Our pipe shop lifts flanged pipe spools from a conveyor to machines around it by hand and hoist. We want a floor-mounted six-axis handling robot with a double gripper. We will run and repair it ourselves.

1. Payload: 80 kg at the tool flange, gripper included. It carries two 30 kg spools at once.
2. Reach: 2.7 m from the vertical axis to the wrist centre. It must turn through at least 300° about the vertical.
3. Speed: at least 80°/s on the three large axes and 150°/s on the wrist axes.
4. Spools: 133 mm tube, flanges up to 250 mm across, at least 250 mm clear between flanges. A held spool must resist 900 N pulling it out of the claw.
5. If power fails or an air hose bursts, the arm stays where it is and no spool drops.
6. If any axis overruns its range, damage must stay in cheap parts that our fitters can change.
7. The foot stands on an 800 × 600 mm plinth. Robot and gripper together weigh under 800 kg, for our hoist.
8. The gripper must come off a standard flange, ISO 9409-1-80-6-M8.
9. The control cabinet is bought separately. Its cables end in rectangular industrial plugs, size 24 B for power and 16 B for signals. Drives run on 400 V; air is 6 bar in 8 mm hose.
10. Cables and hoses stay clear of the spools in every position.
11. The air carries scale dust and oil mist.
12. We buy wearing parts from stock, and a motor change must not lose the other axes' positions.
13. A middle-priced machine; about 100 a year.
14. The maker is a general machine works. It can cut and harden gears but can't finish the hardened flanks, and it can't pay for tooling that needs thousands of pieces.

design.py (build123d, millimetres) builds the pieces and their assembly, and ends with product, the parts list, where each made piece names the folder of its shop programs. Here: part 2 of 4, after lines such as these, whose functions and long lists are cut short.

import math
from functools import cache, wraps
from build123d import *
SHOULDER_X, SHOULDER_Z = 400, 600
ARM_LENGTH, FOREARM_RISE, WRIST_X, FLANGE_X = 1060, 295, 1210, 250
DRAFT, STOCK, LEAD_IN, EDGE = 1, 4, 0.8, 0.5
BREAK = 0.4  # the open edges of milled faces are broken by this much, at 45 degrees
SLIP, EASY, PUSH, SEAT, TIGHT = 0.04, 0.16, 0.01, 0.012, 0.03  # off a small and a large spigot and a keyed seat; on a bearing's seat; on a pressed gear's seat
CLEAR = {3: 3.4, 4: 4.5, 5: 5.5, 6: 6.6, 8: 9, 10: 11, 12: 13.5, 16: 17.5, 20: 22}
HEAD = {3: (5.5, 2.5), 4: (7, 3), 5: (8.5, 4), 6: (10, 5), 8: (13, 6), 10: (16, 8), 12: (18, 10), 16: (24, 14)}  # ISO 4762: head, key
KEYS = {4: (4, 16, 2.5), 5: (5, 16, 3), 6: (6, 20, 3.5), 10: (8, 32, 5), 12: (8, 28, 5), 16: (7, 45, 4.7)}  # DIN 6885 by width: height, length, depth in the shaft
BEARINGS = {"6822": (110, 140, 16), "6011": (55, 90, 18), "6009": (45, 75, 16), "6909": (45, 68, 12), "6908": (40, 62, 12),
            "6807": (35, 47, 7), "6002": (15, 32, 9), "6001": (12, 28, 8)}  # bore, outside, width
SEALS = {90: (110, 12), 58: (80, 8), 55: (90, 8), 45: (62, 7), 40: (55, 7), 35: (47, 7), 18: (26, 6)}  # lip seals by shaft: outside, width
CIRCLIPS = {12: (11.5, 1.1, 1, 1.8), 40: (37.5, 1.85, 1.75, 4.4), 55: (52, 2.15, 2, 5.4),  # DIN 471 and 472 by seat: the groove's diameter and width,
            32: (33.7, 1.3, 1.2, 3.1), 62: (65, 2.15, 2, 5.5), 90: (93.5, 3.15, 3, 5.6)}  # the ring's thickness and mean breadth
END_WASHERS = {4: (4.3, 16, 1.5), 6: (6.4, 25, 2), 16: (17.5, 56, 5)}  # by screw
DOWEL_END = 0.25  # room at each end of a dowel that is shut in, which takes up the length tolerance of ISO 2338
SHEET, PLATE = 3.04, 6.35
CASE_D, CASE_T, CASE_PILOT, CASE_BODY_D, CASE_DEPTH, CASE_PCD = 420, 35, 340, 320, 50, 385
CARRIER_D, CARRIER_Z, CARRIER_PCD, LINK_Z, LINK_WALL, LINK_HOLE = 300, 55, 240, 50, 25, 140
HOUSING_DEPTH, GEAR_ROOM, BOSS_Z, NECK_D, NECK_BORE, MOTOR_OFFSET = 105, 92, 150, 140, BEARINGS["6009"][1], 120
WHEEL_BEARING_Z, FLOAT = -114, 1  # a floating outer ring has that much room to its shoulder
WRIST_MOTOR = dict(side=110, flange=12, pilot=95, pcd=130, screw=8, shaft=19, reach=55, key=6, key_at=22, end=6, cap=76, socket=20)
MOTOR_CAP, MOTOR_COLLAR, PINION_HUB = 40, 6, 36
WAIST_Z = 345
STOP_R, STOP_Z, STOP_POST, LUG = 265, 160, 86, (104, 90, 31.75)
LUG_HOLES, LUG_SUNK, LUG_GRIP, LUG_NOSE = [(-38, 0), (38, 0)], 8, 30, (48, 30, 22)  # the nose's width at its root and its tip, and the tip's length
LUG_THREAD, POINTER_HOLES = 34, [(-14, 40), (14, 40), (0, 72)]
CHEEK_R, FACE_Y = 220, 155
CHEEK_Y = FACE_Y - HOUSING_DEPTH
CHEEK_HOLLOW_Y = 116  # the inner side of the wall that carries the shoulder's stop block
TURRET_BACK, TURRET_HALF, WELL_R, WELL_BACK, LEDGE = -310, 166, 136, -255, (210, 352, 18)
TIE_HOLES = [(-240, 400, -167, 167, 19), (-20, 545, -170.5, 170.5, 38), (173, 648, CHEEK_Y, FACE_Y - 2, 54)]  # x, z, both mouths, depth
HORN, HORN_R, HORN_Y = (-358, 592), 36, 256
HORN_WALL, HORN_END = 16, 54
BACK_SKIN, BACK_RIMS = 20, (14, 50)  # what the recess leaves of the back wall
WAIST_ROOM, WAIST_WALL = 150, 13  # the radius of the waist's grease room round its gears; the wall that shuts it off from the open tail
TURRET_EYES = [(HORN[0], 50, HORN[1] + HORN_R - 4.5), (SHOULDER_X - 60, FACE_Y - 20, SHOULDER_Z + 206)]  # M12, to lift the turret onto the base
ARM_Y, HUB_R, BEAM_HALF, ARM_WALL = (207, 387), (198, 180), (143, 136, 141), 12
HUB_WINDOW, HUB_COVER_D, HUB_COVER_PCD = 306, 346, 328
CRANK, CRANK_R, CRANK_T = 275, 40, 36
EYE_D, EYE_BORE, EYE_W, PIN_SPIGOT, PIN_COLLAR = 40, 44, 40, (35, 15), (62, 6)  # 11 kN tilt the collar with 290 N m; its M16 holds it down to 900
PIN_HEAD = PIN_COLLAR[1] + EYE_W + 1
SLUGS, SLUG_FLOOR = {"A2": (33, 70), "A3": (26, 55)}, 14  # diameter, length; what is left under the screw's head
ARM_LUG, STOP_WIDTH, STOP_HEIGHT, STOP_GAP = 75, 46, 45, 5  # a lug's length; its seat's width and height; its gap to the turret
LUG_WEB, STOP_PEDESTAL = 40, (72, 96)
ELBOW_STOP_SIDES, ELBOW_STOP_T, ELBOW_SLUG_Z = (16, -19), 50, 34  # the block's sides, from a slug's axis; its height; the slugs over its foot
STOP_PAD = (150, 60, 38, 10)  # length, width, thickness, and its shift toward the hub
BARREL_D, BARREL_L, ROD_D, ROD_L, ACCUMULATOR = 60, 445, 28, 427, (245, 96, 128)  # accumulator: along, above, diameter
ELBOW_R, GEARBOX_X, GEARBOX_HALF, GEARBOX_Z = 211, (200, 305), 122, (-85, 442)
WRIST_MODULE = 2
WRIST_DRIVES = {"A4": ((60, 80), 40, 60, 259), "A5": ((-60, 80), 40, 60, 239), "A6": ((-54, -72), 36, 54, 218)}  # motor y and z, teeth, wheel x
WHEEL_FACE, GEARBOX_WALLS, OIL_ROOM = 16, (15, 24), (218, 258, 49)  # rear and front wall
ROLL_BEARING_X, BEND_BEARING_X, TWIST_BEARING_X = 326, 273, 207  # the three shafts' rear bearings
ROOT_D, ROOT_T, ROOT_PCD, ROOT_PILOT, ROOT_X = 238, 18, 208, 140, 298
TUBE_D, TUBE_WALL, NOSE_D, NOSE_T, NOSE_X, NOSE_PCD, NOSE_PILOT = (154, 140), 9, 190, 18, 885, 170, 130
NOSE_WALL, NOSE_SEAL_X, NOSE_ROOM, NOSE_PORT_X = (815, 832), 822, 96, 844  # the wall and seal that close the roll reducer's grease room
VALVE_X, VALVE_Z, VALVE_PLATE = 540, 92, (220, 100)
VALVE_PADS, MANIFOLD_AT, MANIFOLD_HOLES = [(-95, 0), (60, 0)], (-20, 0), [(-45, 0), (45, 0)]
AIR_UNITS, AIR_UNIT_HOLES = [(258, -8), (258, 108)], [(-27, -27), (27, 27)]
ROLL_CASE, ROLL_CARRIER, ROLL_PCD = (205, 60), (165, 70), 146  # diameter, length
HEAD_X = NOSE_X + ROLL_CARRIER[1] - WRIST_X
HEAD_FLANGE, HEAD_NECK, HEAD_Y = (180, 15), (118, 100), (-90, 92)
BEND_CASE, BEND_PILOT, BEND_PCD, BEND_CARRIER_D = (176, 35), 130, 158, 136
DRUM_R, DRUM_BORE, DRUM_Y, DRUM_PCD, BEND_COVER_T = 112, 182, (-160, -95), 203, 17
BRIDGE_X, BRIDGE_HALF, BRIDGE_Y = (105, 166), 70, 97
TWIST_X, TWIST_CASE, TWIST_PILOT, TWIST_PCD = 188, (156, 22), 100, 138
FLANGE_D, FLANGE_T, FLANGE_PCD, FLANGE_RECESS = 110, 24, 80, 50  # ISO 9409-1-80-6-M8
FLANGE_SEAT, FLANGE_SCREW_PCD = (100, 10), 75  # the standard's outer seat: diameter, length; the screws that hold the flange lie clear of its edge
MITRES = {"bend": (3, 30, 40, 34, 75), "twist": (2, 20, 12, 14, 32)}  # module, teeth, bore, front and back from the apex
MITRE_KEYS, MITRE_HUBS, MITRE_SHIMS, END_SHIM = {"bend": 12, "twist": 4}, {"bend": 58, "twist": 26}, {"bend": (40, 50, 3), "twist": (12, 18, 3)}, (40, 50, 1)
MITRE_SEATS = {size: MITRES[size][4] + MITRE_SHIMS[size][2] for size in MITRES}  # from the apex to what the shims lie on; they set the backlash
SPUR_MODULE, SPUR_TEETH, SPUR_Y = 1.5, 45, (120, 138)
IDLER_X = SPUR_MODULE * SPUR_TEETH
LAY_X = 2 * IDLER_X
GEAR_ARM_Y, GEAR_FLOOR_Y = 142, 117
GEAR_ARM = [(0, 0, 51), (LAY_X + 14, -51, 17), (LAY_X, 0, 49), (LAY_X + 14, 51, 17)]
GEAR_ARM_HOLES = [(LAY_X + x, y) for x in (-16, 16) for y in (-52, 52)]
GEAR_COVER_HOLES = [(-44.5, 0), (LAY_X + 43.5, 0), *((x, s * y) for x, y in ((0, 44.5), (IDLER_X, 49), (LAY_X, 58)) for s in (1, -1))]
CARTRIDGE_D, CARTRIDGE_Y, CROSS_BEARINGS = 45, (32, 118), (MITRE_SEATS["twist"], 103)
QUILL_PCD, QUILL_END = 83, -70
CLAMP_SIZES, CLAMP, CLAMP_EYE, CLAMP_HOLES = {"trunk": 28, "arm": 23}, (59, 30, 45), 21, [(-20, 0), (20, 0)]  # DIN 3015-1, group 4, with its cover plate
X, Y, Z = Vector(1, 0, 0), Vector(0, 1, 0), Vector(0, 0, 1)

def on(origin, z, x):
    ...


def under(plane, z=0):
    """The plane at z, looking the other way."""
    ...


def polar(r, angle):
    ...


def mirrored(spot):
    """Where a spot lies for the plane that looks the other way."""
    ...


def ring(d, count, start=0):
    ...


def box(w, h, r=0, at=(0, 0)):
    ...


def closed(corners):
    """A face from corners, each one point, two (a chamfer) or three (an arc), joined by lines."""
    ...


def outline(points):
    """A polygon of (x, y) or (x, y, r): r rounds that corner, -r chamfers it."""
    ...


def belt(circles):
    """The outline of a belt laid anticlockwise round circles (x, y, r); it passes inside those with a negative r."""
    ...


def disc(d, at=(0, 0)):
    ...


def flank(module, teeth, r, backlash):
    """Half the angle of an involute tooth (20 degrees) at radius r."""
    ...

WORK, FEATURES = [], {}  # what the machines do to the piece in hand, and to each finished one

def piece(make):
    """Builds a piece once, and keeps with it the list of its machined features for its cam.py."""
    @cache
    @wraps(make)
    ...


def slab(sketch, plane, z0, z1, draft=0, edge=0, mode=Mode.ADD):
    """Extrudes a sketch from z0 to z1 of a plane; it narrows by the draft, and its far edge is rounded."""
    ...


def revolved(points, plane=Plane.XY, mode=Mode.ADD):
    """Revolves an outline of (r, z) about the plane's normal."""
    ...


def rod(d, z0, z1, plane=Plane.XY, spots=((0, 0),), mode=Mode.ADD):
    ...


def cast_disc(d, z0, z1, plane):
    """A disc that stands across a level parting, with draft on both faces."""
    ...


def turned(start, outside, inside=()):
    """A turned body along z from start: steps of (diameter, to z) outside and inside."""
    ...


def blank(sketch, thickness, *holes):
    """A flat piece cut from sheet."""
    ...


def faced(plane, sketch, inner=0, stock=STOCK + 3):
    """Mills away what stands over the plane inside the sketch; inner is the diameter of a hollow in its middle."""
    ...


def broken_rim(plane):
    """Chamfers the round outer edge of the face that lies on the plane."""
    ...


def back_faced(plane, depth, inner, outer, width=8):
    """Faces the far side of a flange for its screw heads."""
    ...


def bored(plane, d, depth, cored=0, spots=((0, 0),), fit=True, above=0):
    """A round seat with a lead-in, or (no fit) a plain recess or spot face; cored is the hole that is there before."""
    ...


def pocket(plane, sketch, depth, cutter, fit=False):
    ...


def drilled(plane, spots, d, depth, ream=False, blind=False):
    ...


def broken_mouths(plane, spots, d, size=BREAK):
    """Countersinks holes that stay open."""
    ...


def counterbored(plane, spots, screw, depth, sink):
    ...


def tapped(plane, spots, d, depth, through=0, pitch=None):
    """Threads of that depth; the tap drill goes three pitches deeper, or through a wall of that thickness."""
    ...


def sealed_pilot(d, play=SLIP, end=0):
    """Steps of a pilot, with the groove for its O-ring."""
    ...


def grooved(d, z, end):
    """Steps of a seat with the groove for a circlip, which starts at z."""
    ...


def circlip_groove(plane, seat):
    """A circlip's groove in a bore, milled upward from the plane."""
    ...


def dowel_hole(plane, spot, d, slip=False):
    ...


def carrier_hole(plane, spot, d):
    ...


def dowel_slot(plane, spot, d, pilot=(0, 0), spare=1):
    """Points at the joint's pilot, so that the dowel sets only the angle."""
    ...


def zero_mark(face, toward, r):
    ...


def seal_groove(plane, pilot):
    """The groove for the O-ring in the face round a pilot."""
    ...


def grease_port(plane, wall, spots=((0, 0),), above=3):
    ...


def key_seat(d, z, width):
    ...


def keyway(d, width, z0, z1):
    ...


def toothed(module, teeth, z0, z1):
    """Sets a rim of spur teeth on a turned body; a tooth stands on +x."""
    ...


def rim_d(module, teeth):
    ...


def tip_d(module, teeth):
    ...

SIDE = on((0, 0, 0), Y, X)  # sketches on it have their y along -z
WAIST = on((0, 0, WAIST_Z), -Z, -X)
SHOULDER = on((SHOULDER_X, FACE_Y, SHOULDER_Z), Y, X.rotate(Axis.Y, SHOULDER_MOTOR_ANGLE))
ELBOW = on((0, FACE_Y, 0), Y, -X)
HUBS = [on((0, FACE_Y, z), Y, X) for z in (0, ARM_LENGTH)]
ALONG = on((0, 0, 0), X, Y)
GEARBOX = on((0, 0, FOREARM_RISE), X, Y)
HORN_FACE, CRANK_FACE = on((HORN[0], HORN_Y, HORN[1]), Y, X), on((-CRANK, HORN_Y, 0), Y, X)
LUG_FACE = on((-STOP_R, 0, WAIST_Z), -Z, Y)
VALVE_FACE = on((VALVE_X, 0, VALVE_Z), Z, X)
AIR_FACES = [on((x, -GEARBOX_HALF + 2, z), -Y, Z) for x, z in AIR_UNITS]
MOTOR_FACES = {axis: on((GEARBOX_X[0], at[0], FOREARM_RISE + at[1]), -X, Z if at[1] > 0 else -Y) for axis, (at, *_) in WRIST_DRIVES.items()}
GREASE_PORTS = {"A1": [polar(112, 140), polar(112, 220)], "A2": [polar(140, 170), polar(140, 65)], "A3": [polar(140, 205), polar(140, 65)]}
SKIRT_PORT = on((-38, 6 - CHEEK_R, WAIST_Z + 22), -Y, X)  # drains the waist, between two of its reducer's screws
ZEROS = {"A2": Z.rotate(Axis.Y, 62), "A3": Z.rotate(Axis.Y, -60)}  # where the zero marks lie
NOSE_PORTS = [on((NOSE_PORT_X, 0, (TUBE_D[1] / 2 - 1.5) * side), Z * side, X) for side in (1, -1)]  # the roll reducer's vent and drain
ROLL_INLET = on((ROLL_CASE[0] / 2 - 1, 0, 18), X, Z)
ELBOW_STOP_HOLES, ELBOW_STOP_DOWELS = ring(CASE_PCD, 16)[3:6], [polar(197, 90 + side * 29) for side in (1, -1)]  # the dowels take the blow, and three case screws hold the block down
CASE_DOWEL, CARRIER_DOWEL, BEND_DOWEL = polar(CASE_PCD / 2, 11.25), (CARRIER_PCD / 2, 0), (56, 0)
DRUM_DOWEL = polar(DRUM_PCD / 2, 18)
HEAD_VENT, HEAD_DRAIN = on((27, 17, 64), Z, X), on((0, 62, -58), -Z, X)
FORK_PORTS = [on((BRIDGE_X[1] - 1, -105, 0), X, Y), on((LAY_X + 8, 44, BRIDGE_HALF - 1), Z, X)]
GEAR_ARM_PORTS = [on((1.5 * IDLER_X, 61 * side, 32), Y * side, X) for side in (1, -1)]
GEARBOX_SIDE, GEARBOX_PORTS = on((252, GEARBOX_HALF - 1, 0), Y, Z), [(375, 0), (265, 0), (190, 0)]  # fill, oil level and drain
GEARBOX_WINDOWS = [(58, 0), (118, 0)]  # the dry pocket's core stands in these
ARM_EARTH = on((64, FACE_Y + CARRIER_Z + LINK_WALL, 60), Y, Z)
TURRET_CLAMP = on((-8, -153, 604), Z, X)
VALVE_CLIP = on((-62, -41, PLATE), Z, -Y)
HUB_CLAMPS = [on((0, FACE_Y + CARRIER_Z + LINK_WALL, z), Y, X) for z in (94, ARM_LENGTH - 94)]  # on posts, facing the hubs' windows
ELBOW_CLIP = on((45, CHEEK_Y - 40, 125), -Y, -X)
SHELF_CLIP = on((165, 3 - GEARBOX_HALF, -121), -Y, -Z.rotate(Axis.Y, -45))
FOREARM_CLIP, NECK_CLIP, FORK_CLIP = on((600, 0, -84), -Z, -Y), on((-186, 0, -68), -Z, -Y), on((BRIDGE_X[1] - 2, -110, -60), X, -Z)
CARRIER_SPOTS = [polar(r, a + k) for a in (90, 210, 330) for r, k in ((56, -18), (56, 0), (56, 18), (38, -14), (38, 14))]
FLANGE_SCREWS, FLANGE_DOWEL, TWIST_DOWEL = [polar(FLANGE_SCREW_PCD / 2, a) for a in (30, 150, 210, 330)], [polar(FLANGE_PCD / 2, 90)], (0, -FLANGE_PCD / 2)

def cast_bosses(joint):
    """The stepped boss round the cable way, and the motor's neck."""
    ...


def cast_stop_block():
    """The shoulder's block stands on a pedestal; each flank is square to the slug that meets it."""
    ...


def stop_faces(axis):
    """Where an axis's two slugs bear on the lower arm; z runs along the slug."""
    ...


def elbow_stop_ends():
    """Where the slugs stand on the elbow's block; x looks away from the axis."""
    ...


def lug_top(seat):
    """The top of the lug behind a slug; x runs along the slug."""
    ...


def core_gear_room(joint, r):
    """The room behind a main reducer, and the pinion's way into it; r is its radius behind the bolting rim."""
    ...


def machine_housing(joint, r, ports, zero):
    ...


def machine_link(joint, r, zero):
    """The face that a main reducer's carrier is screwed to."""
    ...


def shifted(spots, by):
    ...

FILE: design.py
# ================================================================ turret
@cache
def turret_casting(cored=True):
    foot, floor, (hx, hz) = WAIST_Z + 2, WAIST_Z + HOUSING_DEPTH, HORN
    with BuildPart() as turret:
        # the tub round the waist motor, whose rim climbs toward the cheek
        slab(belt([(0, 0, TURRET_HALF + 8), (TURRET_BACK + 14, TURRET_HALF - 14, 14), (TURRET_BACK + 14, 14 - TURRET_HALF, 14)]), Plane.XY, foot, 700, DRAFT)
        slab(outline([(-400, 500), (-275, 500), (-215, 462, 50), (-105, 545, 150), (60, 622, 200), (200, 660), (200, 720), (-400, 720)]), Plane.XZ, -200, 200, mode=Mode.SUBTRACT)
        slab(belt([(0, 0, WELL_R + 4), (WELL_BACK + 30, WELL_R - 30, 30), (WELL_BACK + 30, 30 - WELL_R, 30)]), Plane.XY, 700, floor, DRAFT, edge=8, mode=Mode.SUBTRACT)
        # the leaning back wall, with the balancer's horn along its top
        wall = belt([(TURRET_BACK + 3, floor - 8, 0), (WELL_BACK - 6, floor - 8, 0), (WELL_BACK - 6, floor + 30, 0), (hx + 14, hz - 4, HORN_R), (hx, hz, HORN_R)])
        with BuildPart():
            slab(wall, Plane.XZ, 12 - HORN_Y, TURRET_HALF - 4)
            slab(outline([(TURRET_HALF - 4, foot), (HORN_Y, foot), (HORN_Y, hz - HORN_R + 2), (TURRET_HALF + 22, hz - HORN_R - 14, 70), (TURRET_HALF - 4, floor)]), Plane.YZ, -420, -240, mode=Mode.SUBTRACT)  # leaves a gusset
        revolved([(0, -20), (HORN_R - 2, -20), (HORN_R - 3, STOCK), (0, STOCK)], HORN_FACE)
        slab(outline([(-420, floor), (WELL_BACK - 6 - BACK_SKIN, floor, 8), (WELL_BACK - 6 - BACK_SKIN, floor + 26, 20), (hx + 45, hz - HORN_R - 3, 12), (-420, hz - HORN_R - 3)]),
             Plane.XZ, BACK_RIMS[1] + 4 - TURRET_HALF, TURRET_HALF - 4 - BACK_RIMS[0], mode=Mode.SUBTRACT)  # its recess
        slab(outline(box(CLAMP[0] + 4, 24, 4)), TURRET_CLAMP, -45, 3, DRAFT)
        # the stepped skirt over the waist reducer
        revolved([(0, STOCK), (CHEEK_R - 1, STOCK), (CHEEK_R, -2), (CHEEK_R - 1, -46, 6), (202, -47, 3), (201, -66, 6), (0, -66)], WAIST)
        slab(outline(box(*LEDGE[:2], 30, (TURRET_BACK + 6 + LEDGE[0] / 2, 0))), Plane.XY, foot, foot + LEDGE[2], DRAFT, edge=3)  # runs on along the tail as a low ledge
        slab(outline(box(LUG[0] + 40, 68, 10)), LUG_FACE, -2, STOCK, DRAFT)
        # the cheek
        cheek = belt([(SHOULDER_X, SHOULDER_Z, CHEEK_R), (150, 630, 10), (150, 400, 10), (205, 372, 10)])
        slab(cheek, Plane.XZ, 2 - FACE_Y, -CHEEK_Y, edge=6)
        revolved([(0, -3), (CHEEK_R - 3, -3), (CHEEK_R - 4, STOCK), (0, STOCK)], SHOULDER)
        slab(outline([(60, 125), (122, 66), (150, 66), (150, FACE_Y - 3), (60, FACE_Y - 3)]), Plane.XY, 400, 615)
        slab(outline([(150, -22), (TURRET_HALF + 1, -22), (TURRET_HALF + 8, CHEEK_Y + 1, 60), (250, CHEEK_Y + 1), (250, CHEEK_Y + 8), (150, CHEEK_Y + 8)]), Plane.XY, 400, 644)  # blends it into the tub
        cast_stop_block()
        for joint, room in ((WAIST, WAIST_ROOM), (SHOULDER, CHEEK_R - 14)):
            cast_bosses(joint)
            if cored:
                core_gear_room(joint, room)
        if cored:  # the horn, the tail and the cheek's root are hollow
            with BuildPart(mode=Mode.SUBTRACT):
                crown = [(hx + 10, hz - 4, HORN_R - HORN_WALL), (hx, hz, HORN_R - HORN_WALL)]
                slab(belt([(TURRET_BACK + 16, floor + 8, 5), (WELL_BACK - 12 - BACK_SKIN, floor + 22, 5), *crown]), Plane.XZ, TURRET_HALF - 4 - BACK_RIMS[0], 22 - TURRET_HALF)
                slab(belt([(hx + 28, hz - 30, 8), *crown]), Plane.XZ, 30 - TURRET_HALF, HORN_END - HORN_Y)
                slab(outline(box(120, 70, at=(hx, hz + 26))), Plane.XZ, -TURRET_EYES[0][1] - 17, -TURRET_EYES[0][1] + 17, mode=Mode.SUBTRACT)  # leaves a web under the lifting thread
            rod(PIN_SPIGOT[0] - 2 * STOCK, STOCK - PIN_SPIGOT[1] - 1, 10, HORN_FACE, mode=Mode.SUBTRACT)
            with BuildPart(mode=Mode.SUBTRACT):
                slab(outline(box(180, 2 * TURRET_HALF - 32, at=(TURRET_BACK + 104, 0))), Plane.XY, foot - 10, floor - 14)
                wide, narrow, ledge = CASE_PILOT / 2 - STOCK + WAIST_WALL, WAIST_ROOM + WAIST_WALL, -CASE_DEPTH - STOCK - WAIST_WALL
                revolved([(0, 30), (CHEEK_R + 1, 30), (CHEEK_R + 1, -42, 8), (wide, -42, 6), (wide, ledge, 8), (narrow, ledge, 6),
                          (narrow, -HOUSING_DEPTH), (0, -HOUSING_DEPTH)], WAIST, Mode.SUBTRACT)
                slab(outline(box(LUG[0] + 44, 130)), LUG_FACE, -LUG_SUNK - LUG_THREAD, 30, mode=Mode.SUBTRACT)
            with BuildPart(mode=Mode.SUBTRACT):
                slab(outline([(158, 44, 7), (178, 68), (300, 68), (300, CHEEK_HOLLOW_Y), (180, CHEEK_HOLLOW_Y), (170, 128, 6), (106, 128, 5)]), Plane.XY, foot, 720)
                slab(outline([(80, 420), (160, 412), (210, 382), (300, 390), (300, 700), (225, 700), (160, 603), (80, 603)]), Plane.XZ, -FACE_Y, 0, mode=Mode.INTERSECT)
    return turret.part


def machine_pin_seat(face, wall):
    bored(face, PIN_SPIGOT[0], PIN_SPIGOT[1] + 1)
    tapped(face.offset(-PIN_SPIGOT[1] - 1), [(0, 0)], 16, wall, wall)


@piece
def make_turret():
    with BuildPart() as turret:
        add(turret_casting())
        machine_housing(WAIST, CHEEK_R, GREASE_PORTS["A1"], Y)
        machine_housing(SHOULDER, CHEEK_R, GREASE_PORTS["A2"], ZEROS["A2"])
        faced(HORN_FACE, disc(2 * HORN_R + 8))
        machine_pin_seat(HORN_FACE, HORN_END - PIN_SPIGOT[1] - 1)
        faced(LUG_FACE, outline(box(LUG[0] + 90, 84, 32)))
        pocket(LUG_FACE, outline(box(LUG[0] + SLIP, LUG[2] + 22, 10)), LUG_SUNK, 15.875)  # its ends take the lug's blow
        tapped(LUG_FACE.offset(-LUG_SUNK), LUG_HOLES, 16, LUG_THREAD, LUG_THREAD)
        grease_port(SKIRT_PORT, 52, above=5)
        for at in TURRET_EYES:
            bored(Plane(at), 30, 0, fit=False, above=12)
            tapped(Plane(at), [(0, 0)], 12, 24)
            broken_mouths(Plane(at), [(0, 0)], 12)
        pocket(WAIST, outline(box(90, 30, 10, (0, -CHEEK_R - 14))), 30, 19.05)  # takes off the gate
        pocket(TURRET_CLAMP.offset(10), outline(box(CLAMP[0] + 8, CLAMP[1] + 20, 10)), 10, 19.05)
        tapped(TURRET_CLAMP, CLAMP_HOLES, 6, 17)
        for x, z, near, far, depth in TIE_HOLES:  # for the studs that hold it on its side on the mill
            for mouth in (on((x, near, z), -Y, X), on((x, far, z), Y, X)):
                drilled(mouth, [(0, 0)], CLEAR[6], depth)
                broken_mouths(mouth, [(0, 0)], CLEAR[6], 2 * BREAK)
    return turret.part


# ================================================================ lower arm and balancer
def beam():
    low, waist, high = BEAM_HALF
    return outline([(low + 3, 0), (waist, ARM_LENGTH / 2, 9000), (high + 1, ARM_LENGTH), (-high - 1, ARM_LENGTH), (-waist, ARM_LENGTH / 2, 9000), (-low - 3, 0)])


@cache
def lower_arm_casting(cored=True):
    near, far = (y - FACE_Y for y in ARM_Y)
    lean, floor = (far - near) * math.tan(math.radians(DRAFT)), CARRIER_Z + LINK_WALL + 3
    with BuildPart() as arm:
        slab(beam(), Plane.XZ, -ARM_Y[0], 4 - ARM_Y[1], DRAFT, edge=6)
        for hub, r in zip(HUBS, HUB_R):
            revolved([(0, CARRIER_Z - 3), (CARRIER_D / 2 - 5, CARRIER_Z - 3), (CARRIER_D / 2 - 4, LINK_Z - 3), (r - 1, LINK_Z - 3), (r, near), (r - lean, far + 3), (0, far + 3)], hub)
        slab(belt([(-CRANK, 0, CRANK_R), (-150, 0, 75)]), Plane.XZ, -ARM_Y[0], -ARM_Y[0] - CRANK_T, DRAFT, edge=4)  # the balancer's crank
        revolved([(0, -24), (CRANK_R - 6, -24), (CRANK_R - 7, 3), (0, 3)], CRANK_FACE)
        for face, side in zip(stop_faces("A3"), (1, -1)):  # the pads of the elbow's stop
            long, wide, thick, shift = STOP_PAD
            slab(outline(box(long, wide, 5, (-long / 2, shift * side))), on((face.origin.X, ARM_Y[0], face.origin.Z), Y, face.z_dir), 0, thick, DRAFT, edge=3)
        if cored:
            room = outline(box(2 * (BEAM_HALF[1] - ARM_WALL), ARM_Y[1] - ARM_Y[0] - 4 - 2 * ARM_WALL, 10, (0, sum(ARM_Y) / 2 - 2)))
            slab(room, Plane.XY, HUB_R[0] - 5, ARM_LENGTH - HUB_R[1] + 5, mode=Mode.SUBTRACT)
            slab(outline(box(220, 110, 30, (0, sum(ARM_Y) / 2 + 6))), Plane.XY, 100, ARM_LENGTH - 100, mode=Mode.SUBTRACT)
        for top in map(lug_top, stop_faces("A2")):  # the shoulder's lugs, each on a web that runs into the hub
            centre, foot = top.to_local_coords(HUBS[0].origin), STOP_GAP - near
            rim = math.copysign(STOP_WIDTH / 2 - 8, -centre.Y)
            web = [(centre.X, centre.Y, 0.8 * HUB_R[0]), (0, rim, 12), (4 - ARM_LUG, rim, 12)]
            slab(belt(web if rim > 0 else web[::-1]), top, foot, foot - LUG_WEB, DRAFT, edge=4)
            slab(outline(box(ARM_LUG + STOCK, STOP_WIDTH, 4, ((STOCK - ARM_LUG) / 2, 0))), top, foot, 3, DRAFT)
        if cored:
            for hub, r in zip(HUBS, HUB_R):
                revolved([(0, 0), (LINK_HOLE / 2, 0), (LINK_HOLE / 2, floor), (r - ARM_WALL - 2, floor, 8), (r - ARM_WALL - 4, far - 18, 6),
                          (HUB_WINDOW / 2, far - 18), (HUB_WINDOW / 2, far + 30), (0, far + 30)], hub, Mode.SUBTRACT)
    return arm.part


@piece
def make_lower_arm():
    with BuildPart() as arm:
        add(lower_arm_casting())
        for hub, r, posts, axis in zip(HUBS, HUB_R, HUB_CLAMPS, ZEROS):
            rim = hub.offset(ARM_Y[1] - FACE_Y)
            machine_link(hub, r, ZEROS[axis])
            faced(rim, disc(2 * r + 4), HUB_WINDOW)
            broken_rim(rim)
            tapped(rim, ring(HUB_COVER_PCD, 8), 5, 11)
            tapped(posts, CLAMP_HOLES, 6, 12)
        for seat in stop_faces("A2"):
            faced(lug_top(seat), outline(box(ARM_LUG + 40, STOP_WIDTH + 24, 32, (-ARM_LUG / 2, 0))), stock=STOCK)
            pocket(lug_top(seat), outline(box(22, STOP_WIDTH + 22, 10, (11, 0))), STOP_HEIGHT, 19.05)
            tapped(seat, [(0, 0)], 6, 13)
        faced(CRANK_FACE, disc(2 * CRANK_R))
        machine_pin_seat(CRANK_FACE, HORN_Y - ARM_Y[0] - PIN_SPIGOT[1] - 1)
        tapped(ARM_EARTH, [(0, 0)], 6, 12)
    return arm.part


@piece
def make_hub_cover():
    with BuildPart() as cover:
        blank(disc(HUB_COVER_D), SHEET, *[disc(CLEAR[5], at) for at in ring(HUB_COVER_PCD, 8)])
    return cover.part


@piece
def make_balancer_pin():
    with BuildPart() as pin:
        turned(-PIN_SPIGOT[1], [(PIN_SPIGOT[0] - PUSH, 0), PIN_COLLAR, (EYE_D - SLIP, PIN_HEAD)], [(CLEAR[16], PIN_HEAD)])
    return pin.part


def elbow_stop_outline():
    """Two arcs about the elbow's axis, between the slugs' seats."""
    arcs = []
    for reach in ELBOW_STOP_SIDES:
        first, last = (end.origin + end.x_dir * reach - Z * ELBOW_SLUG_Z for end in elbow_stop_ends())
        arcs.append([first, Y * first.length, last])
    return closed([arcs[0], arcs[1][::-1]])


@piece
def make_elbow_stop():
    fixed, sliding = map(mirrored, ELBOW_STOP_DOWELS)
    with BuildPart() as block:
        slab(elbow_stop_outline(), Plane.XY, 0, ELBOW_STOP_T)
        drilled(under(Plane.XY), [mirrored(at) for at in ELBOW_STOP_HOLES], CLEAR[12], ELBOW_STOP_T)
        dowel_hole(under(Plane.XY), fixed, 16, slip=True)
        dowel_slot(under(Plane.XY), sliding, 16, fixed)
        for end in elbow_stop_ends():
            tapped(end, [(0, 0)], 6, 13)
    return block.part


@piece
def make_crush_slug(axis):
    d, length = SLUGS[axis]
    with BuildPart() as slug:
        turned(0, [(d, length)], [(CLEAR[6], SLUG_FLOOR), (HEAD[6][0] + 1.5, length)])
    return slug.part


@piece
def make_balancer_barrel():
    along, above, d = ACCUMULATOR
    with BuildPart() as barrel:
        rod(BARREL_D, 30, BARREL_L, ALONG)
        revolved([(0, -EYE_W / 2), (48, -EYE_W / 2, 8), (48, EYE_W / 2, 8), (0, EYE_W / 2)], SIDE)
        slab(outline(box(BARREL_D + 4, above + 60, 14, (0, above / 2 - 2))), ALONG, BARREL_L - 40, BARREL_L + 2, edge=4)  # oil block
        revolved([(0, along - 96), (13, along - 96), (13, along - 82), (d / 2, along - 82, 55), (d / 2, along + 82, 52), (16, along + 82), (16, BARREL_L - 30), (0, BARREL_L - 30)], on((0, 0, above), X, Y))
        rod(d + 4, along - 4, along + 4, ALONG, [(0, above)])  # the accumulator's weld
        rod(14, 0, 78, spots=[(68, 0)])  # filling valve
        revolved([(0, 46), (5.5, 46), (5.5, 53), (2.5, 55), (3.2, 61, 2), (0, 61)])  # grease nipple
        slab(outline(box(140, 100)), SIDE, -EYE_W / 2, -BARREL_D, mode=Mode.SUBTRACT)
        rod(EYE_BORE, -BARREL_D, BARREL_D, SIDE, mode=Mode.SUBTRACT)
        rod(ROD_D + 0.1, 52, BARREL_L + 2, ALONG, mode=Mode.SUBTRACT)
        rod(45.1, 52, BARREL_L - 20, ALONG, mode=Mode.SUBTRACT)
    return barrel.part


@piece
def make_balancer_rod():
    with BuildPart() as ram:
        rod(ROD_D, -ROD_L, -26, ALONG)
        rod(45, -ROD_L, 30 - ROD_L, ALONG)
        revolved([(EYE_BORE / 2, -EYE_W / 2), (34, -EYE_W / 2, 4), (34, EYE_W / 2, 4), (EYE_BORE / 2, EYE_W / 2)], SIDE)
    return ram.part


# ================================================================ elbow and forearm
@cache
def elbow_casting(cored=True):
    (x0, x1), (z0, z1) = GEARBOX_X, GEARBOX_Z
    gearbox = outline([(x0 - 6, z0 - 18), (x0 + 45, z0 - 18), (x1 - 22, z0 - 10, 8), (x1 + 6, z0 + 30, 8), (x1 + 6, z1 + 2, 8), (x0 - 6, z1 + 2, 8)])
    shelf = outline([(12, -207), (x1 - 30, z0 - 14), (x0 + 10, z0 + 6), (0, -172)])
    with BuildPart() as elbow:
        slab(shelf, Plane.XZ, -CHEEK_Y, GEARBOX_HALF - 1, DRAFT)
        slab(outline([(-30, -25), (-30, -140), (175, -140)]), Plane.XY, -260, 0, mode=Mode.SUBTRACT)
        slab(gearbox, Plane.XZ, -CHEEK_Y, GEARBOX_HALF, DRAFT, edge=3)
        slab(gearbox, Plane.XZ, -CHEEK_Y, -GEARBOX_HALF, DRAFT, edge=3)
        slab(outline([(0, -172), (12, -207), (x1 - 30, z0 - 14), (x0 + 5, 150), (40, 200)]), Plane.XZ, -CHEEK_Y, -CHEEK_Y - 30, DRAFT)  # web
        slab(outline(box(40, 210, at=(x0 - 10, 5))), Plane.XZ, -CHEEK_Y, 2 - GEARBOX_HALF, DRAFT)  # fills the wedges between drum and gearbox
        revolved([(0, -HOUSING_DEPTH), (ELBOW_R + 2, -HOUSING_DEPTH), (ELBOW_R, STOCK), (0, STOCK)], ELBOW)
        cast_bosses(ELBOW)
        with BuildPart(mode=Mode.PRIVATE) as rib:
            slab(outline([(108, CHEEK_Y), (x0, -GEARBOX_HALF + 30), (x0, CHEEK_Y)]), Plane.XY, -60, 20)
            slab(outline(box(120, 22, at=(155, -20))), Plane.XZ, -CHEEK_Y, GEARBOX_HALF, DRAFT, mode=Mode.INTERSECT)
        add(rib.part)
        revolved([(0, 2), (10, 2), (12, -42), (0, -42)], ELBOW_CLIP)
        if cored:
            core_gear_room(ELBOW, ELBOW_R - 20)
            slab(outline(box(*OIL_ROOM)), GEARBOX, x0 + GEARBOX_WALLS[0], x1 - GEARBOX_WALLS[1], edge=4, mode=Mode.SUBTRACT)
            slab(outline(box(200, 214, 20, (1, -248))), GEARBOX, x0 + 16, x1 - 14, edge=12, mode=Mode.SUBTRACT)  # a dry pocket under the oil room
            rod(40, -30, 20, GEARBOX_SIDE, GEARBOX_WINDOWS, Mode.SUBTRACT)
            rod(ROOT_PILOT - 2 * STOCK, x1 - 30, x1 + 20, GEARBOX, mode=Mode.SUBTRACT)
            for face in MOTOR_FACES.values():
                rod(WRIST_MOTOR["pilot"] - 2 * STOCK, -20, 20, face, mode=Mode.SUBTRACT)
    return elbow.part


@piece
def make_elbow_housing():
    (x0, x1), (z0, z1) = GEARBOX_X, GEARBOX_Z
    front = GEARBOX.offset(x1)
    with BuildPart() as elbow:
        add(elbow_casting())
        machine_housing(ELBOW, ELBOW_R, GREASE_PORTS["A3"], ZEROS["A3"])
        faced(front, outline(box(2 * GEARBOX_HALF + 30, z1 - z0 + 40, 32, (0, (z0 + z1) / 2 - FOREARM_RISE))))
        bored(front, ROOT_PILOT, GEARBOX_WALLS[1] + 1, ROOT_PILOT - 2 * STOCK)
        bored(GEARBOX.offset(x0 + GEARBOX_WALLS[0]), BEARINGS["6001"][1], x0 + GEARBOX_WALLS[0] - TWIST_BEARING_X + FLOAT)
        tapped(front, ring(ROOT_PCD, 12, 15), 10, GEARBOX_WALLS[1], GEARBOX_WALLS[1])
        dowel_hole(front, (ROOT_PCD / 2, 0), 10)
        faced(on((x0, 0, FOREARM_RISE), -X, -Y), outline([(-16, -140, 32), (140, -140, 32), (140, 165, 32), (-140, 165, 32), (-140, 10, 32), (-16, 10)]))
        for face in MOTOR_FACES.values():
            bored(face, WRIST_MOTOR["pilot"], 16, WRIST_MOTOR["pilot"] - 2 * STOCK)
            tapped(face, ring(WRIST_MOTOR["pcd"], 4, 45), 8, 18)
            seal_groove(face, WRIST_MOTOR["pilot"])
        grease_port(GEARBOX_SIDE, 22, GEARBOX_PORTS)
        for face in AIR_FACES:
            pocket(face.offset(2), outline(box(80, 80, 10)), 2, 19.05)
            tapped(face, AIR_UNIT_HOLES, 5, 12)
        for face, d in ((ELBOW_CLIP, 30), (SHELF_CLIP, 66)):
            bored(face, d, 0, fit=False, above=5)
            tapped(face, [(0, 0)], 6, 12)
    return elbow.part


@cache
def forearm_casting(cored=True):
    (r0, r1), x0, seat, eye = (d / 2 for d in TUBE_D), GEARBOX_X[1], BEARINGS["6011"][1] / 2 - 5, SEALS[58][0] / 2 - STOCK
    with BuildPart() as forearm:
        revolved([(0, x0), (r0 + 17, x0), (r0 + 17, x0 + ROOT_T), (r0 + 8, x0 + ROOT_T + 9), (r0 + 8, x0 + 48, 5), (r0, x0 + 56, 8),
                  (r1, NOSE_X - NOSE_T - 18, 10), (r1 + 12, NOSE_X - NOSE_T), (r1 + 12, NOSE_X), (0, NOSE_X)], ALONG)  # the cuts behind the flanges run out on slopes
        for d, start, stop in ((ROOT_PILOT + 6, ROOT_X, x0), (ROOT_D, x0, x0 + ROOT_T), (NOSE_D, NOSE_X - NOSE_T, NOSE_X)):
            cast_disc(d, start - 3, stop + 3, ALONG)
        for at in VALVE_PADS:
            revolved([(0, 3), (14, 3), (18, -24), (0, -24)], on(VALVE_FACE.from_local_coords(at), Z, X))
        revolved([(0, 3), (9, 3), (12, -14), (0, -14)], FOREARM_CLIP)
        if cored:
            revolved([(0, ROOT_X - 30), (seat, ROOT_X - 30), (seat, ROLL_BEARING_X + 25), (r0 - TUBE_WALL, ROLL_BEARING_X + 25, 10), (r1 - TUBE_WALL, NOSE_WALL[0], 10),
                      (eye, NOSE_WALL[0]), (eye, NOSE_WALL[1]), (NOSE_ROOM / 2, NOSE_WALL[1], 4), (NOSE_ROOM / 2, NOSE_X + 30), (0, NOSE_X + 30)], ALONG, Mode.SUBTRACT)
    return forearm.part


def spigot(plane, d, height, outer):
    """Mills a flange's face down round a pilot."""
    revolved([(d / 2, 0), (outer / 2 + 3, 0), (outer / 2 + 3, -height), (d / 2, -height)], plane, Mode.SUBTRACT)
    WORK.append(dict(kind="spigot", plane=plane, d=d, depth=height, outer=outer))


@piece
def make_forearm():
    root, nose, pilot = under(ALONG, ROOT_X), ALONG.offset(NOSE_X), GEARBOX_X[1] - ROOT_X
    _, seat, width = BEARINGS["6011"]
    with BuildPart() as forearm:
        add(forearm_casting())
        faced(root, disc(ROOT_PILOT + 12), seat - 10)
        spigot(root, ROOT_PILOT - EASY, pilot, ROOT_D)
        bored(root, seat, ROLL_BEARING_X + width - ROOT_X, seat - 10)
        circlip_groove(under(ALONG, ROLL_BEARING_X), seat)
        back_faced(root, pilot + ROOT_T, TUBE_D[0] + 20, ROOT_D)
        drilled(root.offset(-pilot), ring(ROOT_PCD, 12, 15), CLEAR[10], ROOT_T)
        dowel_hole(root.offset(-pilot), (ROOT_PCD / 2, 0), 10, slip=True)
        faced(nose, disc(NOSE_D + 6), NOSE_ROOM)
        bored(nose, NOSE_PILOT, 7, NOSE_ROOM)
        bored(ALONG.offset(NOSE_WALL[1]), SEALS[58][0], NOSE_WALL[1] - NOSE_SEAL_X, SEALS[58][0] - 2 * STOCK)
        for port in NOSE_PORTS:
            grease_port(port, 21, above=6)
        back_faced(nose, NOSE_T, TUBE_D[1] + 14, NOSE_D)
        drilled(nose, ring(NOSE_PCD, 12, 15), CLEAR[8], NOSE_T)
        dowel_slot(nose, (NOSE_PCD / 2, 0), 6)
        zero_mark(nose, Z, NOSE_D / 2)
        bored(VALVE_FACE, 34, 0, spots=VALVE_PADS, fit=False, above=4)
        tapped(VALVE_FACE, VALVE_PADS, 6, 12)
        bored(FOREARM_CLIP, 24, 0, fit=False, above=4)
        tapped(FOREARM_CLIP, [(0, 0)], 6, 12)
    return forearm.part


WHEEL_SEATS = {"A4": (53, 310, 4), "A5": (33, 262, 4), "A6": (15, 236, 5)}  # bore, shoulder x, key
ROLL_SOCKET = (58, 48, 16)  # the roll tube slides in its reducer: bore, depth, key

@piece
def make_wrist_pinion(axis):
    """A washer and a screw in the motor's shaft draw it against the shaft's collar."""
    (_, teeth, _, x), seat = WRIST_DRIVES[axis], WRIST_MOTOR["reach"] + 1
    z0, z1 = x - GEARBOX_X[0] - 1, x - GEARBOX_X[0] + WHEEL_FACE + 1
    with BuildPart() as pinion:
        turned(MOTOR_COLLAR, [(PINION_HUB, z0), (rim_d(WRIST_MODULE, teeth), z1)] + [(PINION_HUB, seat)] * (z1 < seat),
               [(WRIST_MOTOR["shaft"] + PUSH, seat)] + [(END_WASHERS[6][1] + 3, z1)] * (z1 > seat))
        keyway(WRIST_MOTOR["shaft"], WRIST_MOTOR["key"], MOTOR_COLLAR, max(seat, z1))
        toothed(WRIST_MODULE, teeth, z0, z1)
    return pinion.part


@piece
def make_wrist_wheel(axis):
    (_, _, teeth, x), (bore, shoulder, key) = WRIST_DRIVES[axis], WHEEL_SEATS[axis]
    with BuildPart() as wheel:
        turned(x, [(rim_d(WRIST_MODULE, teeth), x + WHEEL_FACE), (bore + 16, shoulder)], [(bore, shoulder)])
        keyway(bore, key, x, shoulder)
        toothed(WRIST_MODULE, teeth, x, x + WHEEL_FACE)
    return wheel.part


ROLL_START, BEND_START = WHEEL_SEATS["A5"][1] + 2, WHEEL_SEATS["A6"][1] + 2
MITRE_ENDS = {"bend": MITRES["bend"][3] - 7, "twist": MITRES["twist"][3] + 0.3}  # from the apex to the shaft's end
MITRE_KEY_AT = {size: MITRES[size][4] - KEYS[MITRE_KEYS[size]][1] / 2 for size in MITRES}
MITRE_CLIP_AT = MITRES["bend"][3] - END_SHIM[2]
QUILL_BEARING_X, TWIST_FRONT_X = WRIST_X - MITRE_SEATS["bend"] - BEARINGS["6908"][2], WRIST_X - MITRE_SEATS["twist"] - BEARINGS["6002"][2]
WHEEL_KEY_AT, ROLL_KEY_AT = {axis: seat[1] - 9.5 for axis, seat in WHEEL_SEATS.items()}, NOSE_X + 21  # middles of the keys


@piece
def make_roll_tube():
    """Fixed at the forearm's root; its rear end holds the bend tube's floating bearing and seal, clear of the wheel's press fit."""
    (seat, shoulder, key), (socket, depth, front_key), (journal, _, width), (_, nest, nested) = WHEEL_SEATS["A4"], ROLL_SOCKET, BEARINGS["6011"], BEARINGS["6807"]
    with BuildPart() as tube:
        turned(ROLL_START, [(seat - 1, shoulder - 21), (seat + TIGHT, shoulder), *grooved(journal + SEAT, ROLL_BEARING_X - CIRCLIPS[journal][1], ROLL_BEARING_X + width),
                            (60.325, NOSE_WALL[0]), (socket, NOSE_X - 10), (socket - SLIP, NOSE_X + depth)], [(nest, BEND_BEARING_X + nested + 2 * FLOAT), (44.45, NOSE_X + depth)])
        key_seat(seat, WHEEL_KEY_AT["A4"], key)
        key_seat(socket, ROLL_KEY_AT, front_key)
    return tube.part


@piece
def make_bend_tube():
    """Fixed in the quill behind its mitre gear, and floating at the rear."""
    (seat, shoulder, key), (rear, _, width), (journal, *_), end = WHEEL_SEATS["A5"], BEARINGS["6807"], BEARINGS["6908"], WRIST_X - MITRE_ENDS["bend"]
    with BuildPart() as tube:
        turned(BEND_START, [(seat + TIGHT, shoulder), (rear + SEAT, BEND_BEARING_X + width), (rear + 3, BEND_BEARING_X + width + 3), (41.275, QUILL_BEARING_X - 16),
                            *grooved(journal + SEAT, QUILL_BEARING_X - CIRCLIPS[journal][1], WRIST_X - MITRE_SEATS["bend"]), *grooved(journal - PUSH, WRIST_X - MITRE_CLIP_AT, end)],
               [(SEALS[18][0], BEND_START + SEALS[18][1]), (25.4, TWIST_FRONT_X), *grooved(BEARINGS["6002"][1], WRIST_X - MITRE_SEATS["twist"], end)])
        key_seat(seat, WHEEL_KEY_AT["A5"], key)
        key_seat(journal, WRIST_X - MITRE_KEY_AT["bend"], MITRE_KEYS["bend"])
    return tube.part


@piece
def make_twist_shaft():
    """Fixed in the bend tube's nose, and floating in the gearbox's rear wall. It runs at 1,960 rpm, two thirds of its whirling speed."""
    (seat, shoulder, key), (rear, _, width), (journal, *_), bore, end = WHEEL_SEATS["A6"], BEARINGS["6001"], BEARINGS["6002"], MITRES["twist"][2], WRIST_X - MITRE_ENDS["twist"]
    with BuildPart() as shaft:
        turned(TWIST_BEARING_X, [(rear + SEAT / 2, TWIST_BEARING_X + width), (seat + TIGHT, shoulder), (18, BEND_START + 10), (22.225, TWIST_FRONT_X - 3), (20, TWIST_FRONT_X),
                                 (journal + SEAT, WRIST_X - MITRE_SEATS["twist"] - 0.3), (bore - PUSH, end)])
        key_seat(seat, WHEEL_KEY_AT["A6"], key)
        key_seat(bore, WRIST_X - MITRE_KEY_AT["twist"], MITRE_KEYS["twist"])
        tapped(Plane.XY.offset(end), [(0, 0)], 4, 10)
    return shaft.part


@piece
def make_valve_plate():
    with BuildPart() as plate:
        blank(outline(box(*VALVE_PLATE, 8)), PLATE, *[disc(CLEAR[6], at) for at in VALVE_PADS])
        tapped(Plane.XY.offset(PLATE), shifted(MANIFOLD_HOLES, MANIFOLD_AT), 4, PLATE, PLATE)
        tapped(VALVE_CLIP, [(0, 0)], 6, PLATE, PLATE)
    return plate.part


# ================================================================ wrist
@piece
def make_roll_case():
    d, length = ROLL_CASE
    with BuildPart() as case:
        turned(-6, [*sealed_pilot(NOSE_PILOT), (NOSE_D - 6, 5), (d, length)], [(70.2, -2.1), (76.2, 25), (ROLL_CARRIER[0] + 0.2, length)])
        tapped(under(Plane.XY), ring(NOSE_PCD, 12, 15), 8, 16)
        dowel_hole(under(Plane.XY), (NOSE_PCD / 2, 0), 6)
        grease_port(ROLL_INLET, 10)  # fresh grease passes through the gear set and drives the old out of its rear windows
        rod(5, 35 - d / 2, 0, ROLL_INLET, mode=Mode.SUBTRACT)
        rod(8, -6, 25, spots=ring(82, 4, 45), mode=Mode.SUBTRACT)
    return case.part


@piece
def make_roll_carrier():
    d, length = ROLL_CARRIER
    with BuildPart() as carrier:
        turned(25.1, [(d - SLIP, length)], [(76.2, 55.1), (56, length)])
        tapped(Plane.XY.offset(length), ring(ROLL_PCD, 12, 15), 8, 18)
        tapped(Plane.XY.offset(length), ring(QUILL_PCD, 4, 45), 5, 10)
        carrier_hole(Plane.XY.offset(length), (ROLL_PCD / 2, 0), 6)
    return carrier.part


@piece
def make_roll_input():
    with BuildPart() as shaft:
        turned(-6, [(70, -2), (76, 55)], [(ROLL_SOCKET[0], 55)])
        keyway(ROLL_SOCKET[0], ROLL_SOCKET[2], -6, 55)
    return shaft.part


@piece
def make_quill():
    """Carries the bend tube's fixed bearing and its seal inside the wrist's neck."""
    end, shoulder, (journal, seat, width) = QUILL_END - HEAD_X, QUILL_BEARING_X - WRIST_X - HEAD_X, BEARINGS["6908"]
    with BuildPart() as quill:
        turned(-4, [(56 - SLIP, 0), (QUILL_PCD + 11, 8), (seat + 10, end)], [(48, shoulder - SEALS[journal][1] - 4), (SEALS[journal][0], shoulder), *grooved(seat, shoulder + width, end)])
        drilled(under(Plane.XY), ring(QUILL_PCD, 4, 45), CLEAR[5], 8)
    return quill.part


@cache
def wrist_head_casting(cored=True):
    (flange, thick), (neck, bore), (y0, y1) = HEAD_FLANGE, HEAD_NECK, HEAD_Y
    with BuildPart() as head:
        revolved([(0, y0), (BEND_CASE[0] / 2, y0), (BEND_CASE[0] / 2, y0 + 20, 4), (76, y0 + 27, 5), (75, -32, 12), (64, -18, 12), (63, 48, 30), (53, y1 - 1), (0, y1 - 1)], SIDE)
        revolved([(0, HEAD_X), (neck / 2 + 13, HEAD_X), (neck / 2 + 13, HEAD_X + thick), (neck / 2 + 5, HEAD_X + thick + 8),
                  (neck / 2 + 5, HEAD_X + 85, 6), (neck / 2, HEAD_X + 95, 6), (neck / 2, 0), (0, 0)], ALONG)
        cast_disc(BEND_CASE[0], y0 - 3, y0 + 2, SIDE)
        cast_disc(104, y1 - 4, y1 + 3, SIDE)
        cast_disc(flange, HEAD_X - 8, HEAD_X + thick + 3, ALONG)
        for boss in (HEAD_VENT, NECK_CLIP):
            revolved([(0, 3), (9, 3), (12, -16), (0, -16)], boss)
        if cored:
            revolved([(0, y0 - 30), (61, y0 - 30), (61, -36, 10), (53, -24, 10), (53, 40, 20), (47, 70, 4), (35, 70, 4), (33, 53, 3), (0, 53)], SIDE, Mode.SUBTRACT)
            rod(bore, HEAD_X - 30, 0, ALONG, mode=Mode.SUBTRACT)
            rod(CARTRIDGE_D - 2 * STOCK, 0, y1 + 30, SIDE, mode=Mode.SUBTRACT)
    return head.part


@piece
def make_wrist_head():
    rear, drum, arm = under(ALONG, HEAD_X - 5), under(SIDE, HEAD_Y[0]), SIDE.offset(HEAD_Y[1])
    with BuildPart() as head:
        add(wrist_head_casting())
        faced(rear, disc(HEAD_FLANGE[0] + 6), HEAD_NECK[1])
        bored(rear, ROLL_CARRIER[0], 5, HEAD_NECK[1])
        back_faced(rear, 5 + HEAD_FLANGE[1], HEAD_NECK[0] + 12, HEAD_FLANGE[0])
        drilled(rear.offset(-5), ring(ROLL_PCD, 12, 15), CLEAR[8], HEAD_FLANGE[1])
        dowel_slot(rear.offset(-5), (ROLL_PCD / 2, 0), 6, spare=DOWEL_END)
        zero_mark(rear, Z, HEAD_FLANGE[0] / 2)
        faced(drum, disc(BEND_CASE[0] + 6), 122)
        bored(drum, BEND_PILOT, 7, 122)
        tapped(drum, ring(BEND_PCD, 12, 15), 8, 14)
        dowel_slot(drum, (BEND_PCD / 2, 0), 6)
        faced(arm, disc(112))
        bored(arm, CARTRIDGE_D, HEAD_Y[1] - 52)
        zero_mark(arm, -X, 52)
        grease_port(HEAD_DRAIN, 12, above=6)
        for boss in (HEAD_VENT, NECK_CLIP):
            bored(boss, 24, 0, fit=False, above=4)
        tapped(HEAD_VENT, [(0, 0)], 10, 20, 20, pitch=1)
        tapped(NECK_CLIP, [(0, 0)], 6, 12)
    return head.part


@piece
def make_bend_case():
    d, length = BEND_CASE
    with BuildPart() as case:
        turned(-6, [*sealed_pilot(BEND_PILOT), (d, length)], [(48.2, 8), (BEND_CARRIER_D + 0.2, length)])
        drilled(Plane.XY.offset(length), ring(BEND_PCD, 12, 15), CLEAR[8], length)
        dowel_hole(under(Plane.XY), (BEND_PCD / 2, 0), 6)
    return case.part


@piece
def make_bend_carrier():
    length = HEAD_Y[0] - DRUM_Y[0]
    with BuildPart() as carrier:
        turned(8.1, [(BEND_CARRIER_D - SLIP, length)], [(48.2, 45.1), (12, length)])
        tapped(Plane.XY.offset(length), CARRIER_SPOTS, 8, 15)
        carrier_hole(Plane.XY.offset(length), BEND_DOWEL, 6)
    return carrier.part


@piece
def make_reducer_input(size, length):
    """Input shaft of the bend or twist reducer, measured from its mitre gear's apex."""
    bore, seat = MITRES[size][2], MITRE_SEATS[size]
    with BuildPart() as shaft:
        if size == "bend":
            turned(MITRE_ENDS[size], [*grooved(bore - PUSH, MITRE_CLIP_AT - CIRCLIPS[bore][1], seat), (bore + 8, length)])
        else:
            turned(MITRE_ENDS[size], [(bore - PUSH, seat), (bore + 8, length)])
            tapped(under(Plane.XY, MITRE_ENDS[size]), [(0, 0)], 4, 10)
        key_seat(bore, MITRE_KEY_AT[size], MITRE_KEYS[size])
    return shaft.part


@piece
def make_mitre_gear(size):
    """Straight mitre gear with its apex at the origin; a tooth stands on +x."""
    module, teeth, bore, front, back = MITRES[size]
    r, lean = module * teeth / 2, math.sqrt(0.5)
    toe, root = (front + 0.7 * module) / r, 1.25 * module * lean
    side = []
    for rise in (-1.5, -0.7, 0, 0.5, 1):  # the tooth on the back cone is that of a spur gear of teeth / cos 45
        along, across = polar(r / lean + rise * module, flank(module, teeth / lean, r / lean + max(rise, -1) * module, 0.08 * module))
        side.append(Vector(along * lean, across, 2 * r - along * lean))
    heel = side + [Vector(p.X, -p.Y, p.Z) for p in side[::-1]]
    with BuildPart() as gear:
        revolved([(bore / 2, front), ((r - root) * toe - 2, front), ((r - root) * toe, (r + root) * toe - 0.3), (r - root + 0.1, r + root), (r - 2 * root, r + 2.2 * root),
                  (MITRE_HUBS[size] / 2, r + 2.2 * root), (MITRE_HUBS[size] / 2, back), (bore / 2, back, -EDGE)])
        tooth = loft([Face(Wire.make_polygon([p * f for p in heel])) for f in (toe + 0.01, 0.995)], ruled=True, mode=Mode.PRIVATE)
        with PolarLocations(0, teeth):
            add(tooth)
        keyway(bore, MITRE_KEYS[size], front, back)
    return gear.part


@cache
def fork_casting(cored=True):
    (x0, x1), (y0, y1) = BRIDGE_X, DRUM_Y
    plan = outline([(-DRUM_R - 8, y0 - 5), (DRUM_R + 4, y0 - 5, 10), (x1 + 1, y0 + 28, 14), (x1 + 1, BRIDGE_Y + 5), (x0, BRIDGE_Y + 5), (x0, y1 + 1, 14), (-DRUM_R - 8, y1 + 1)])
    side = belt([(0, 0, DRUM_R), (x0 + 12, -BRIDGE_HALF - 60, -60), (x1 - 4, 6 - BRIDGE_HALF, 6), (x1 - 4, BRIDGE_HALF - 6, 6), (x0 + 12, BRIDGE_HALF + 60, -60)])
    with BuildPart() as fork:
        slab(plan, Plane.XY, 0, DRUM_R + 2, DRAFT)
        slab(plan, Plane.XY, 0, -DRUM_R - 2, DRAFT)
        slab(side, SIDE, y0 - 10, BRIDGE_Y + 10, mode=Mode.INTERSECT)
        revolved([(0, x1 - 26), (60, x1 - 24), (TWIST_CASE[0] / 2, x1 - 6, 6), (TWIST_CASE[0] / 2, TWIST_X), (0, TWIST_X)], ALONG)
        cast_disc(TWIST_CASE[0], TWIST_X - 2, TWIST_X + 3, ALONG)
        if cored:
            rod(DRUM_BORE - 2 * STOCK, y0 - 10, y1 + 4, SIDE, mode=Mode.SUBTRACT)
            room = [(x0 - 2, y0 + 24, 4), (x0 + 28, y0 + 24, 6), (x1 - 12, y0 + 38, 6), (x1 - 12, 56, 6), (x0 + 12, 56, 6), (x0 + 12, y1 - 10), (x0 - 2, y1 - 16, 4)]
            slab(outline(room), Plane.XY, 16 - BRIDGE_HALF, BRIDGE_HALF - 16, mode=Mode.SUBTRACT)  # the mitre gears' grease room
            rod(44, LAY_X, TWIST_X + 30, ALONG, mode=Mode.SUBTRACT)
            rod(CARTRIDGE_D - 10, 0, BRIDGE_Y + 30, SIDE, [(LAY_X, 0)], Mode.SUBTRACT)
    return fork.part


@piece
def make_fork():
    drum, arm, nose = under(SIDE, DRUM_Y[0]), SIDE.offset(BRIDGE_Y), ALONG.offset(TWIST_X)
    with BuildPart() as fork:
        add(fork_casting())
        faced(drum, belt([(0, 0, DRUM_R + 4), (90, -62, 44), (90, 62, 44)]), DRUM_BORE - 2 * STOCK)
        bored(drum, DRUM_BORE, 6, DRUM_BORE - 2 * STOCK)
        bored(drum.offset(-6), DRUM_BORE - 1, DRUM_Y[1] - DRUM_Y[0] - 4, DRUM_BORE - 2 * STOCK, fit=False)
        tapped(drum, ring(DRUM_PCD, 10), 6, 18)
        dowel_hole(drum, DRUM_DOWEL, 6, slip=True)
        faced(arm, outline(box(100, 2 * BRIDGE_HALF + 30, 32, (LAY_X, 0))))
        bored(arm, CARTRIDGE_D + 10, BRIDGE_Y - HEAD_Y[1], spots=[(LAY_X, 0)], fit=False)
        bored(SIDE.offset(HEAD_Y[1]), CARTRIDGE_D, HEAD_Y[1] - 8, spots=[(LAY_X, 0)])
        tapped(arm, GEAR_ARM_HOLES, 8, 20)
        faced(nose, disc(TWIST_CASE[0] + 6))
        bored(nose, TWIST_PILOT, 9)
        bored(nose.offset(-9), 52, TWIST_X - 9 - (LAY_X - 23.5), fit=False)
        tapped(nose, ring(TWIST_PCD, 12, 15), 6, 15)
        dowel_slot(nose, (TWIST_PCD / 2, 0), 6)
        zero_mark(nose, Z, TWIST_CASE[0] / 2)
        for port in FORK_PORTS:
            grease_port(port, 15)
        bored(FORK_CLIP, 30, 0, fit=False, above=4)
        tapped(FORK_CLIP, [(0, 0)], 6, 12)
    return fork.part


@piece
def make_bend_cover():
    """Closes the drum and passes the bend reducer's torque to the fork."""
    top = Plane.XY.offset(BEND_COVER_T)
    with BuildPart() as cover:
        turned(-4, [(DRUM_BORE - EASY, 0), (2 * DRUM_R, BEND_COVER_T)], [(BEND_CARRIER_D, 0), (9, BEND_COVER_T)])
        counterbored(top, ring(DRUM_PCD, 10), 6, BEND_COVER_T, 6)
        counterbored(top, CARRIER_SPOTS, 8, BEND_COVER_T, 4)
        tapped(top, [(0, 0)], 10, BEND_COVER_T, BEND_COVER_T, pitch=1)
        dowel_slot(under(Plane.XY), mirrored(BEND_DOWEL), 6, spare=DOWEL_END)
        dowel_hole(under(Plane.XY), mirrored(DRUM_DOWEL), 6)
    return cover.part


@piece
def make_gear_arm():
    """The fork's slim arm; z = 0 lies on the bridge."""
    thick, (_, seat, width) = GEAR_ARM_Y - BRIDGE_Y, BEARINGS["6909"]
    top, inner, room = Plane.XY.offset(thick), under(Plane.XY), tip_d(SPUR_MODULE, SPUR_TEETH) / 2 + 2.75
    with BuildPart() as arm:
        slab(belt(GEAR_ARM), Plane.XY, 0, thick)
        pocket(top, belt([(0, 0, room), (LAY_X, 0, room)]), GEAR_ARM_Y - GEAR_FLOOR_Y, 19.05)
        pocket(inner, outline(box(54, 76, 8, (IDLER_X + 3, 0))), 4, 12.7)
        bored(inner, seat, width + FLOAT)
        bored(top.offset(GEAR_FLOOR_Y - GEAR_ARM_Y), SEALS[CARTRIDGE_D][0], GEAR_FLOOR_Y - BRIDGE_Y - width)
        zero_mark(inner, -X, GEAR_ARM[0][2])
        bored(inner, CARTRIDGE_D + SLIP + SEAT, GEAR_FLOOR_Y - BRIDGE_Y + 1, spots=[(LAY_X, 0)])
        drilled(inner.offset(-4), [(IDLER_X, 0)], 12, GEAR_FLOOR_Y - BRIDGE_Y - 4, ream=True)
        counterbored(top, GEAR_ARM_HOLES, 8, thick, 11)
        tapped(top, GEAR_COVER_HOLES, 4, 11)
        for port in GEAR_ARM_PORTS:
            grease_port(port, 23, above=4)
    return arm.part


@piece
def make_gear_cover():
    with BuildPart() as cover:
        blank(belt(GEAR_ARM), SHEET, *[disc(CLEAR[4], at) for at in GEAR_COVER_HOLES])
    return cover.part


@piece
def make_bearing_sleeve():
    (y0, y1), (inner, outer), width = CARTRIDGE_Y, CROSS_BEARINGS, BEARINGS["6002"][2]
    with BuildPart() as sleeve:
        turned(y0, [(CARTRIDGE_D - 2, 55), (CARTRIDGE_D + TIGHT, HEAD_Y[1]), (CARTRIDGE_D + 7, BRIDGE_Y), (CARTRIDGE_D + SEAT, y1)], [(27, inner), *grooved(BEARINGS["6002"][1], outer + width, y1)])
    return sleeve.part


SPUR_KEY_AT = sum(SPUR_Y) / 2


@piece
def make_cross_shaft():
    seat, (journal, _, width) = MITRES["twist"][2], BEARINGS["6002"]
    with BuildPart() as shaft:
        turned(MITRE_ENDS["twist"], [(seat - PUSH, CROSS_BEARINGS[0] + 0.3), (journal + SEAT, CROSS_BEARINGS[0] + width), (19.05, CROSS_BEARINGS[1]), (journal + SEAT, SPUR_Y[0]),
                                     *grooved(seat - PUSH, SPUR_Y[1], SPUR_Y[1] + 3)])
        for z in (MITRE_KEY_AT["twist"], SPUR_KEY_AT):
            key_seat(seat, z, 4)
        tapped(under(Plane.XY, MITRE_ENDS["twist"]), [(0, 0)], 4, 10)
    return shaft.part


@piece
def make_spur_gear():
    with BuildPart() as gear:
        turned(SPUR_Y[0], [(rim_d(SPUR_MODULE, SPUR_TEETH), SPUR_Y[1])], [(MITRES["twist"][2], SPUR_Y[1])])
        keyway(MITRES["twist"][2], 4, *SPUR_Y)
        toothed(SPUR_MODULE, SPUR_TEETH, *SPUR_Y)
    return gear.part


IDLER_SPACER = (15, 21, 7.5)
IDLER_BEARING_Y = GEAR_FLOOR_Y + IDLER_SPACER[2]


@piece
def make_idler():
    with BuildPart() as gear:
        turned(SPUR_Y[0], [(rim_d(SPUR_MODULE, SPUR_TEETH), SPUR_Y[1])], [(27, IDLER_BEARING_Y), *grooved(BEARINGS["6002"][1] - SEAT, IDLER_BEARING_Y + BEARINGS["6002"][2], SPUR_Y[1])])
        toothed(SPUR_MODULE, SPUR_TEETH, *SPUR_Y)
    return gear.part


@piece
def make_idler_pin():
    journal, _, width = BEARINGS["6002"]
    with BuildPart() as pin:
        turned(BRIDGE_Y + 4, [(12 + TIGHT, GEAR_FLOOR_Y), (journal - PUSH, IDLER_BEARING_Y + width), (19, GEAR_ARM_Y - 0.4)])  # the cover keeps it in
    return pin.part


TWIST_LENGTH = FLANGE_X - FLANGE_T - TWIST_X


@piece
def make_twist_case():
    d, length = TWIST_CASE
    with BuildPart() as case:
        turned(-8, [*sealed_pilot(TWIST_PILOT), (d, length), (122, length + 9)], [(20.2, 4), (100.2, length + 9)])
        drilled(Plane.XY.offset(length), ring(TWIST_PCD, 12, 15), CLEAR[6], length)
        dowel_hole(under(Plane.XY), (TWIST_PCD / 2, 0), 6)
    return case.part


@piece
def make_twist_carrier():
    with BuildPart() as carrier:
        turned(4.1, [(100 - SLIP, TWIST_LENGTH)], [(20.2, 25.1), (8, TWIST_LENGTH)])
        rod(10, 25.1, TWIST_LENGTH)  # its centre is capped
        tapped(Plane.XY.offset(TWIST_LENGTH), FLANGE_SCREWS, 10, 20)
        carrier_hole(Plane.XY.offset(TWIST_LENGTH), TWIST_DOWEL, 6)
    return carrier.part


@piece
def make_tool_flange():
    top = Plane.XY.offset(FLANGE_T)
    with BuildPart() as flange:  # face to ISO 9409-1-80-6-M8
        turned(-4, [(FLANGE_D, FLANGE_T - FLANGE_SEAT[1]), (FLANGE_SEAT[0], FLANGE_T)], [(100, 0), (24, FLANGE_T - 6), (FLANGE_RECESS, FLANGE_T)])
        counterbored(top, FLANGE_SCREWS, 10, FLANGE_T, 11)
        tapped(top, ring(FLANGE_PCD, 6), 8, 15)
        drilled(top, FLANGE_DOWEL, 8, 10, ream=True, blind=True)
        dowel_slot(under(Plane.XY), mirrored(TWIST_DOWEL), 6, spare=DOWEL_END)
        zero_mark(top.offset(-FLANGE_SEAT[1]), -X, FLANGE_D / 2)
    return flange.part
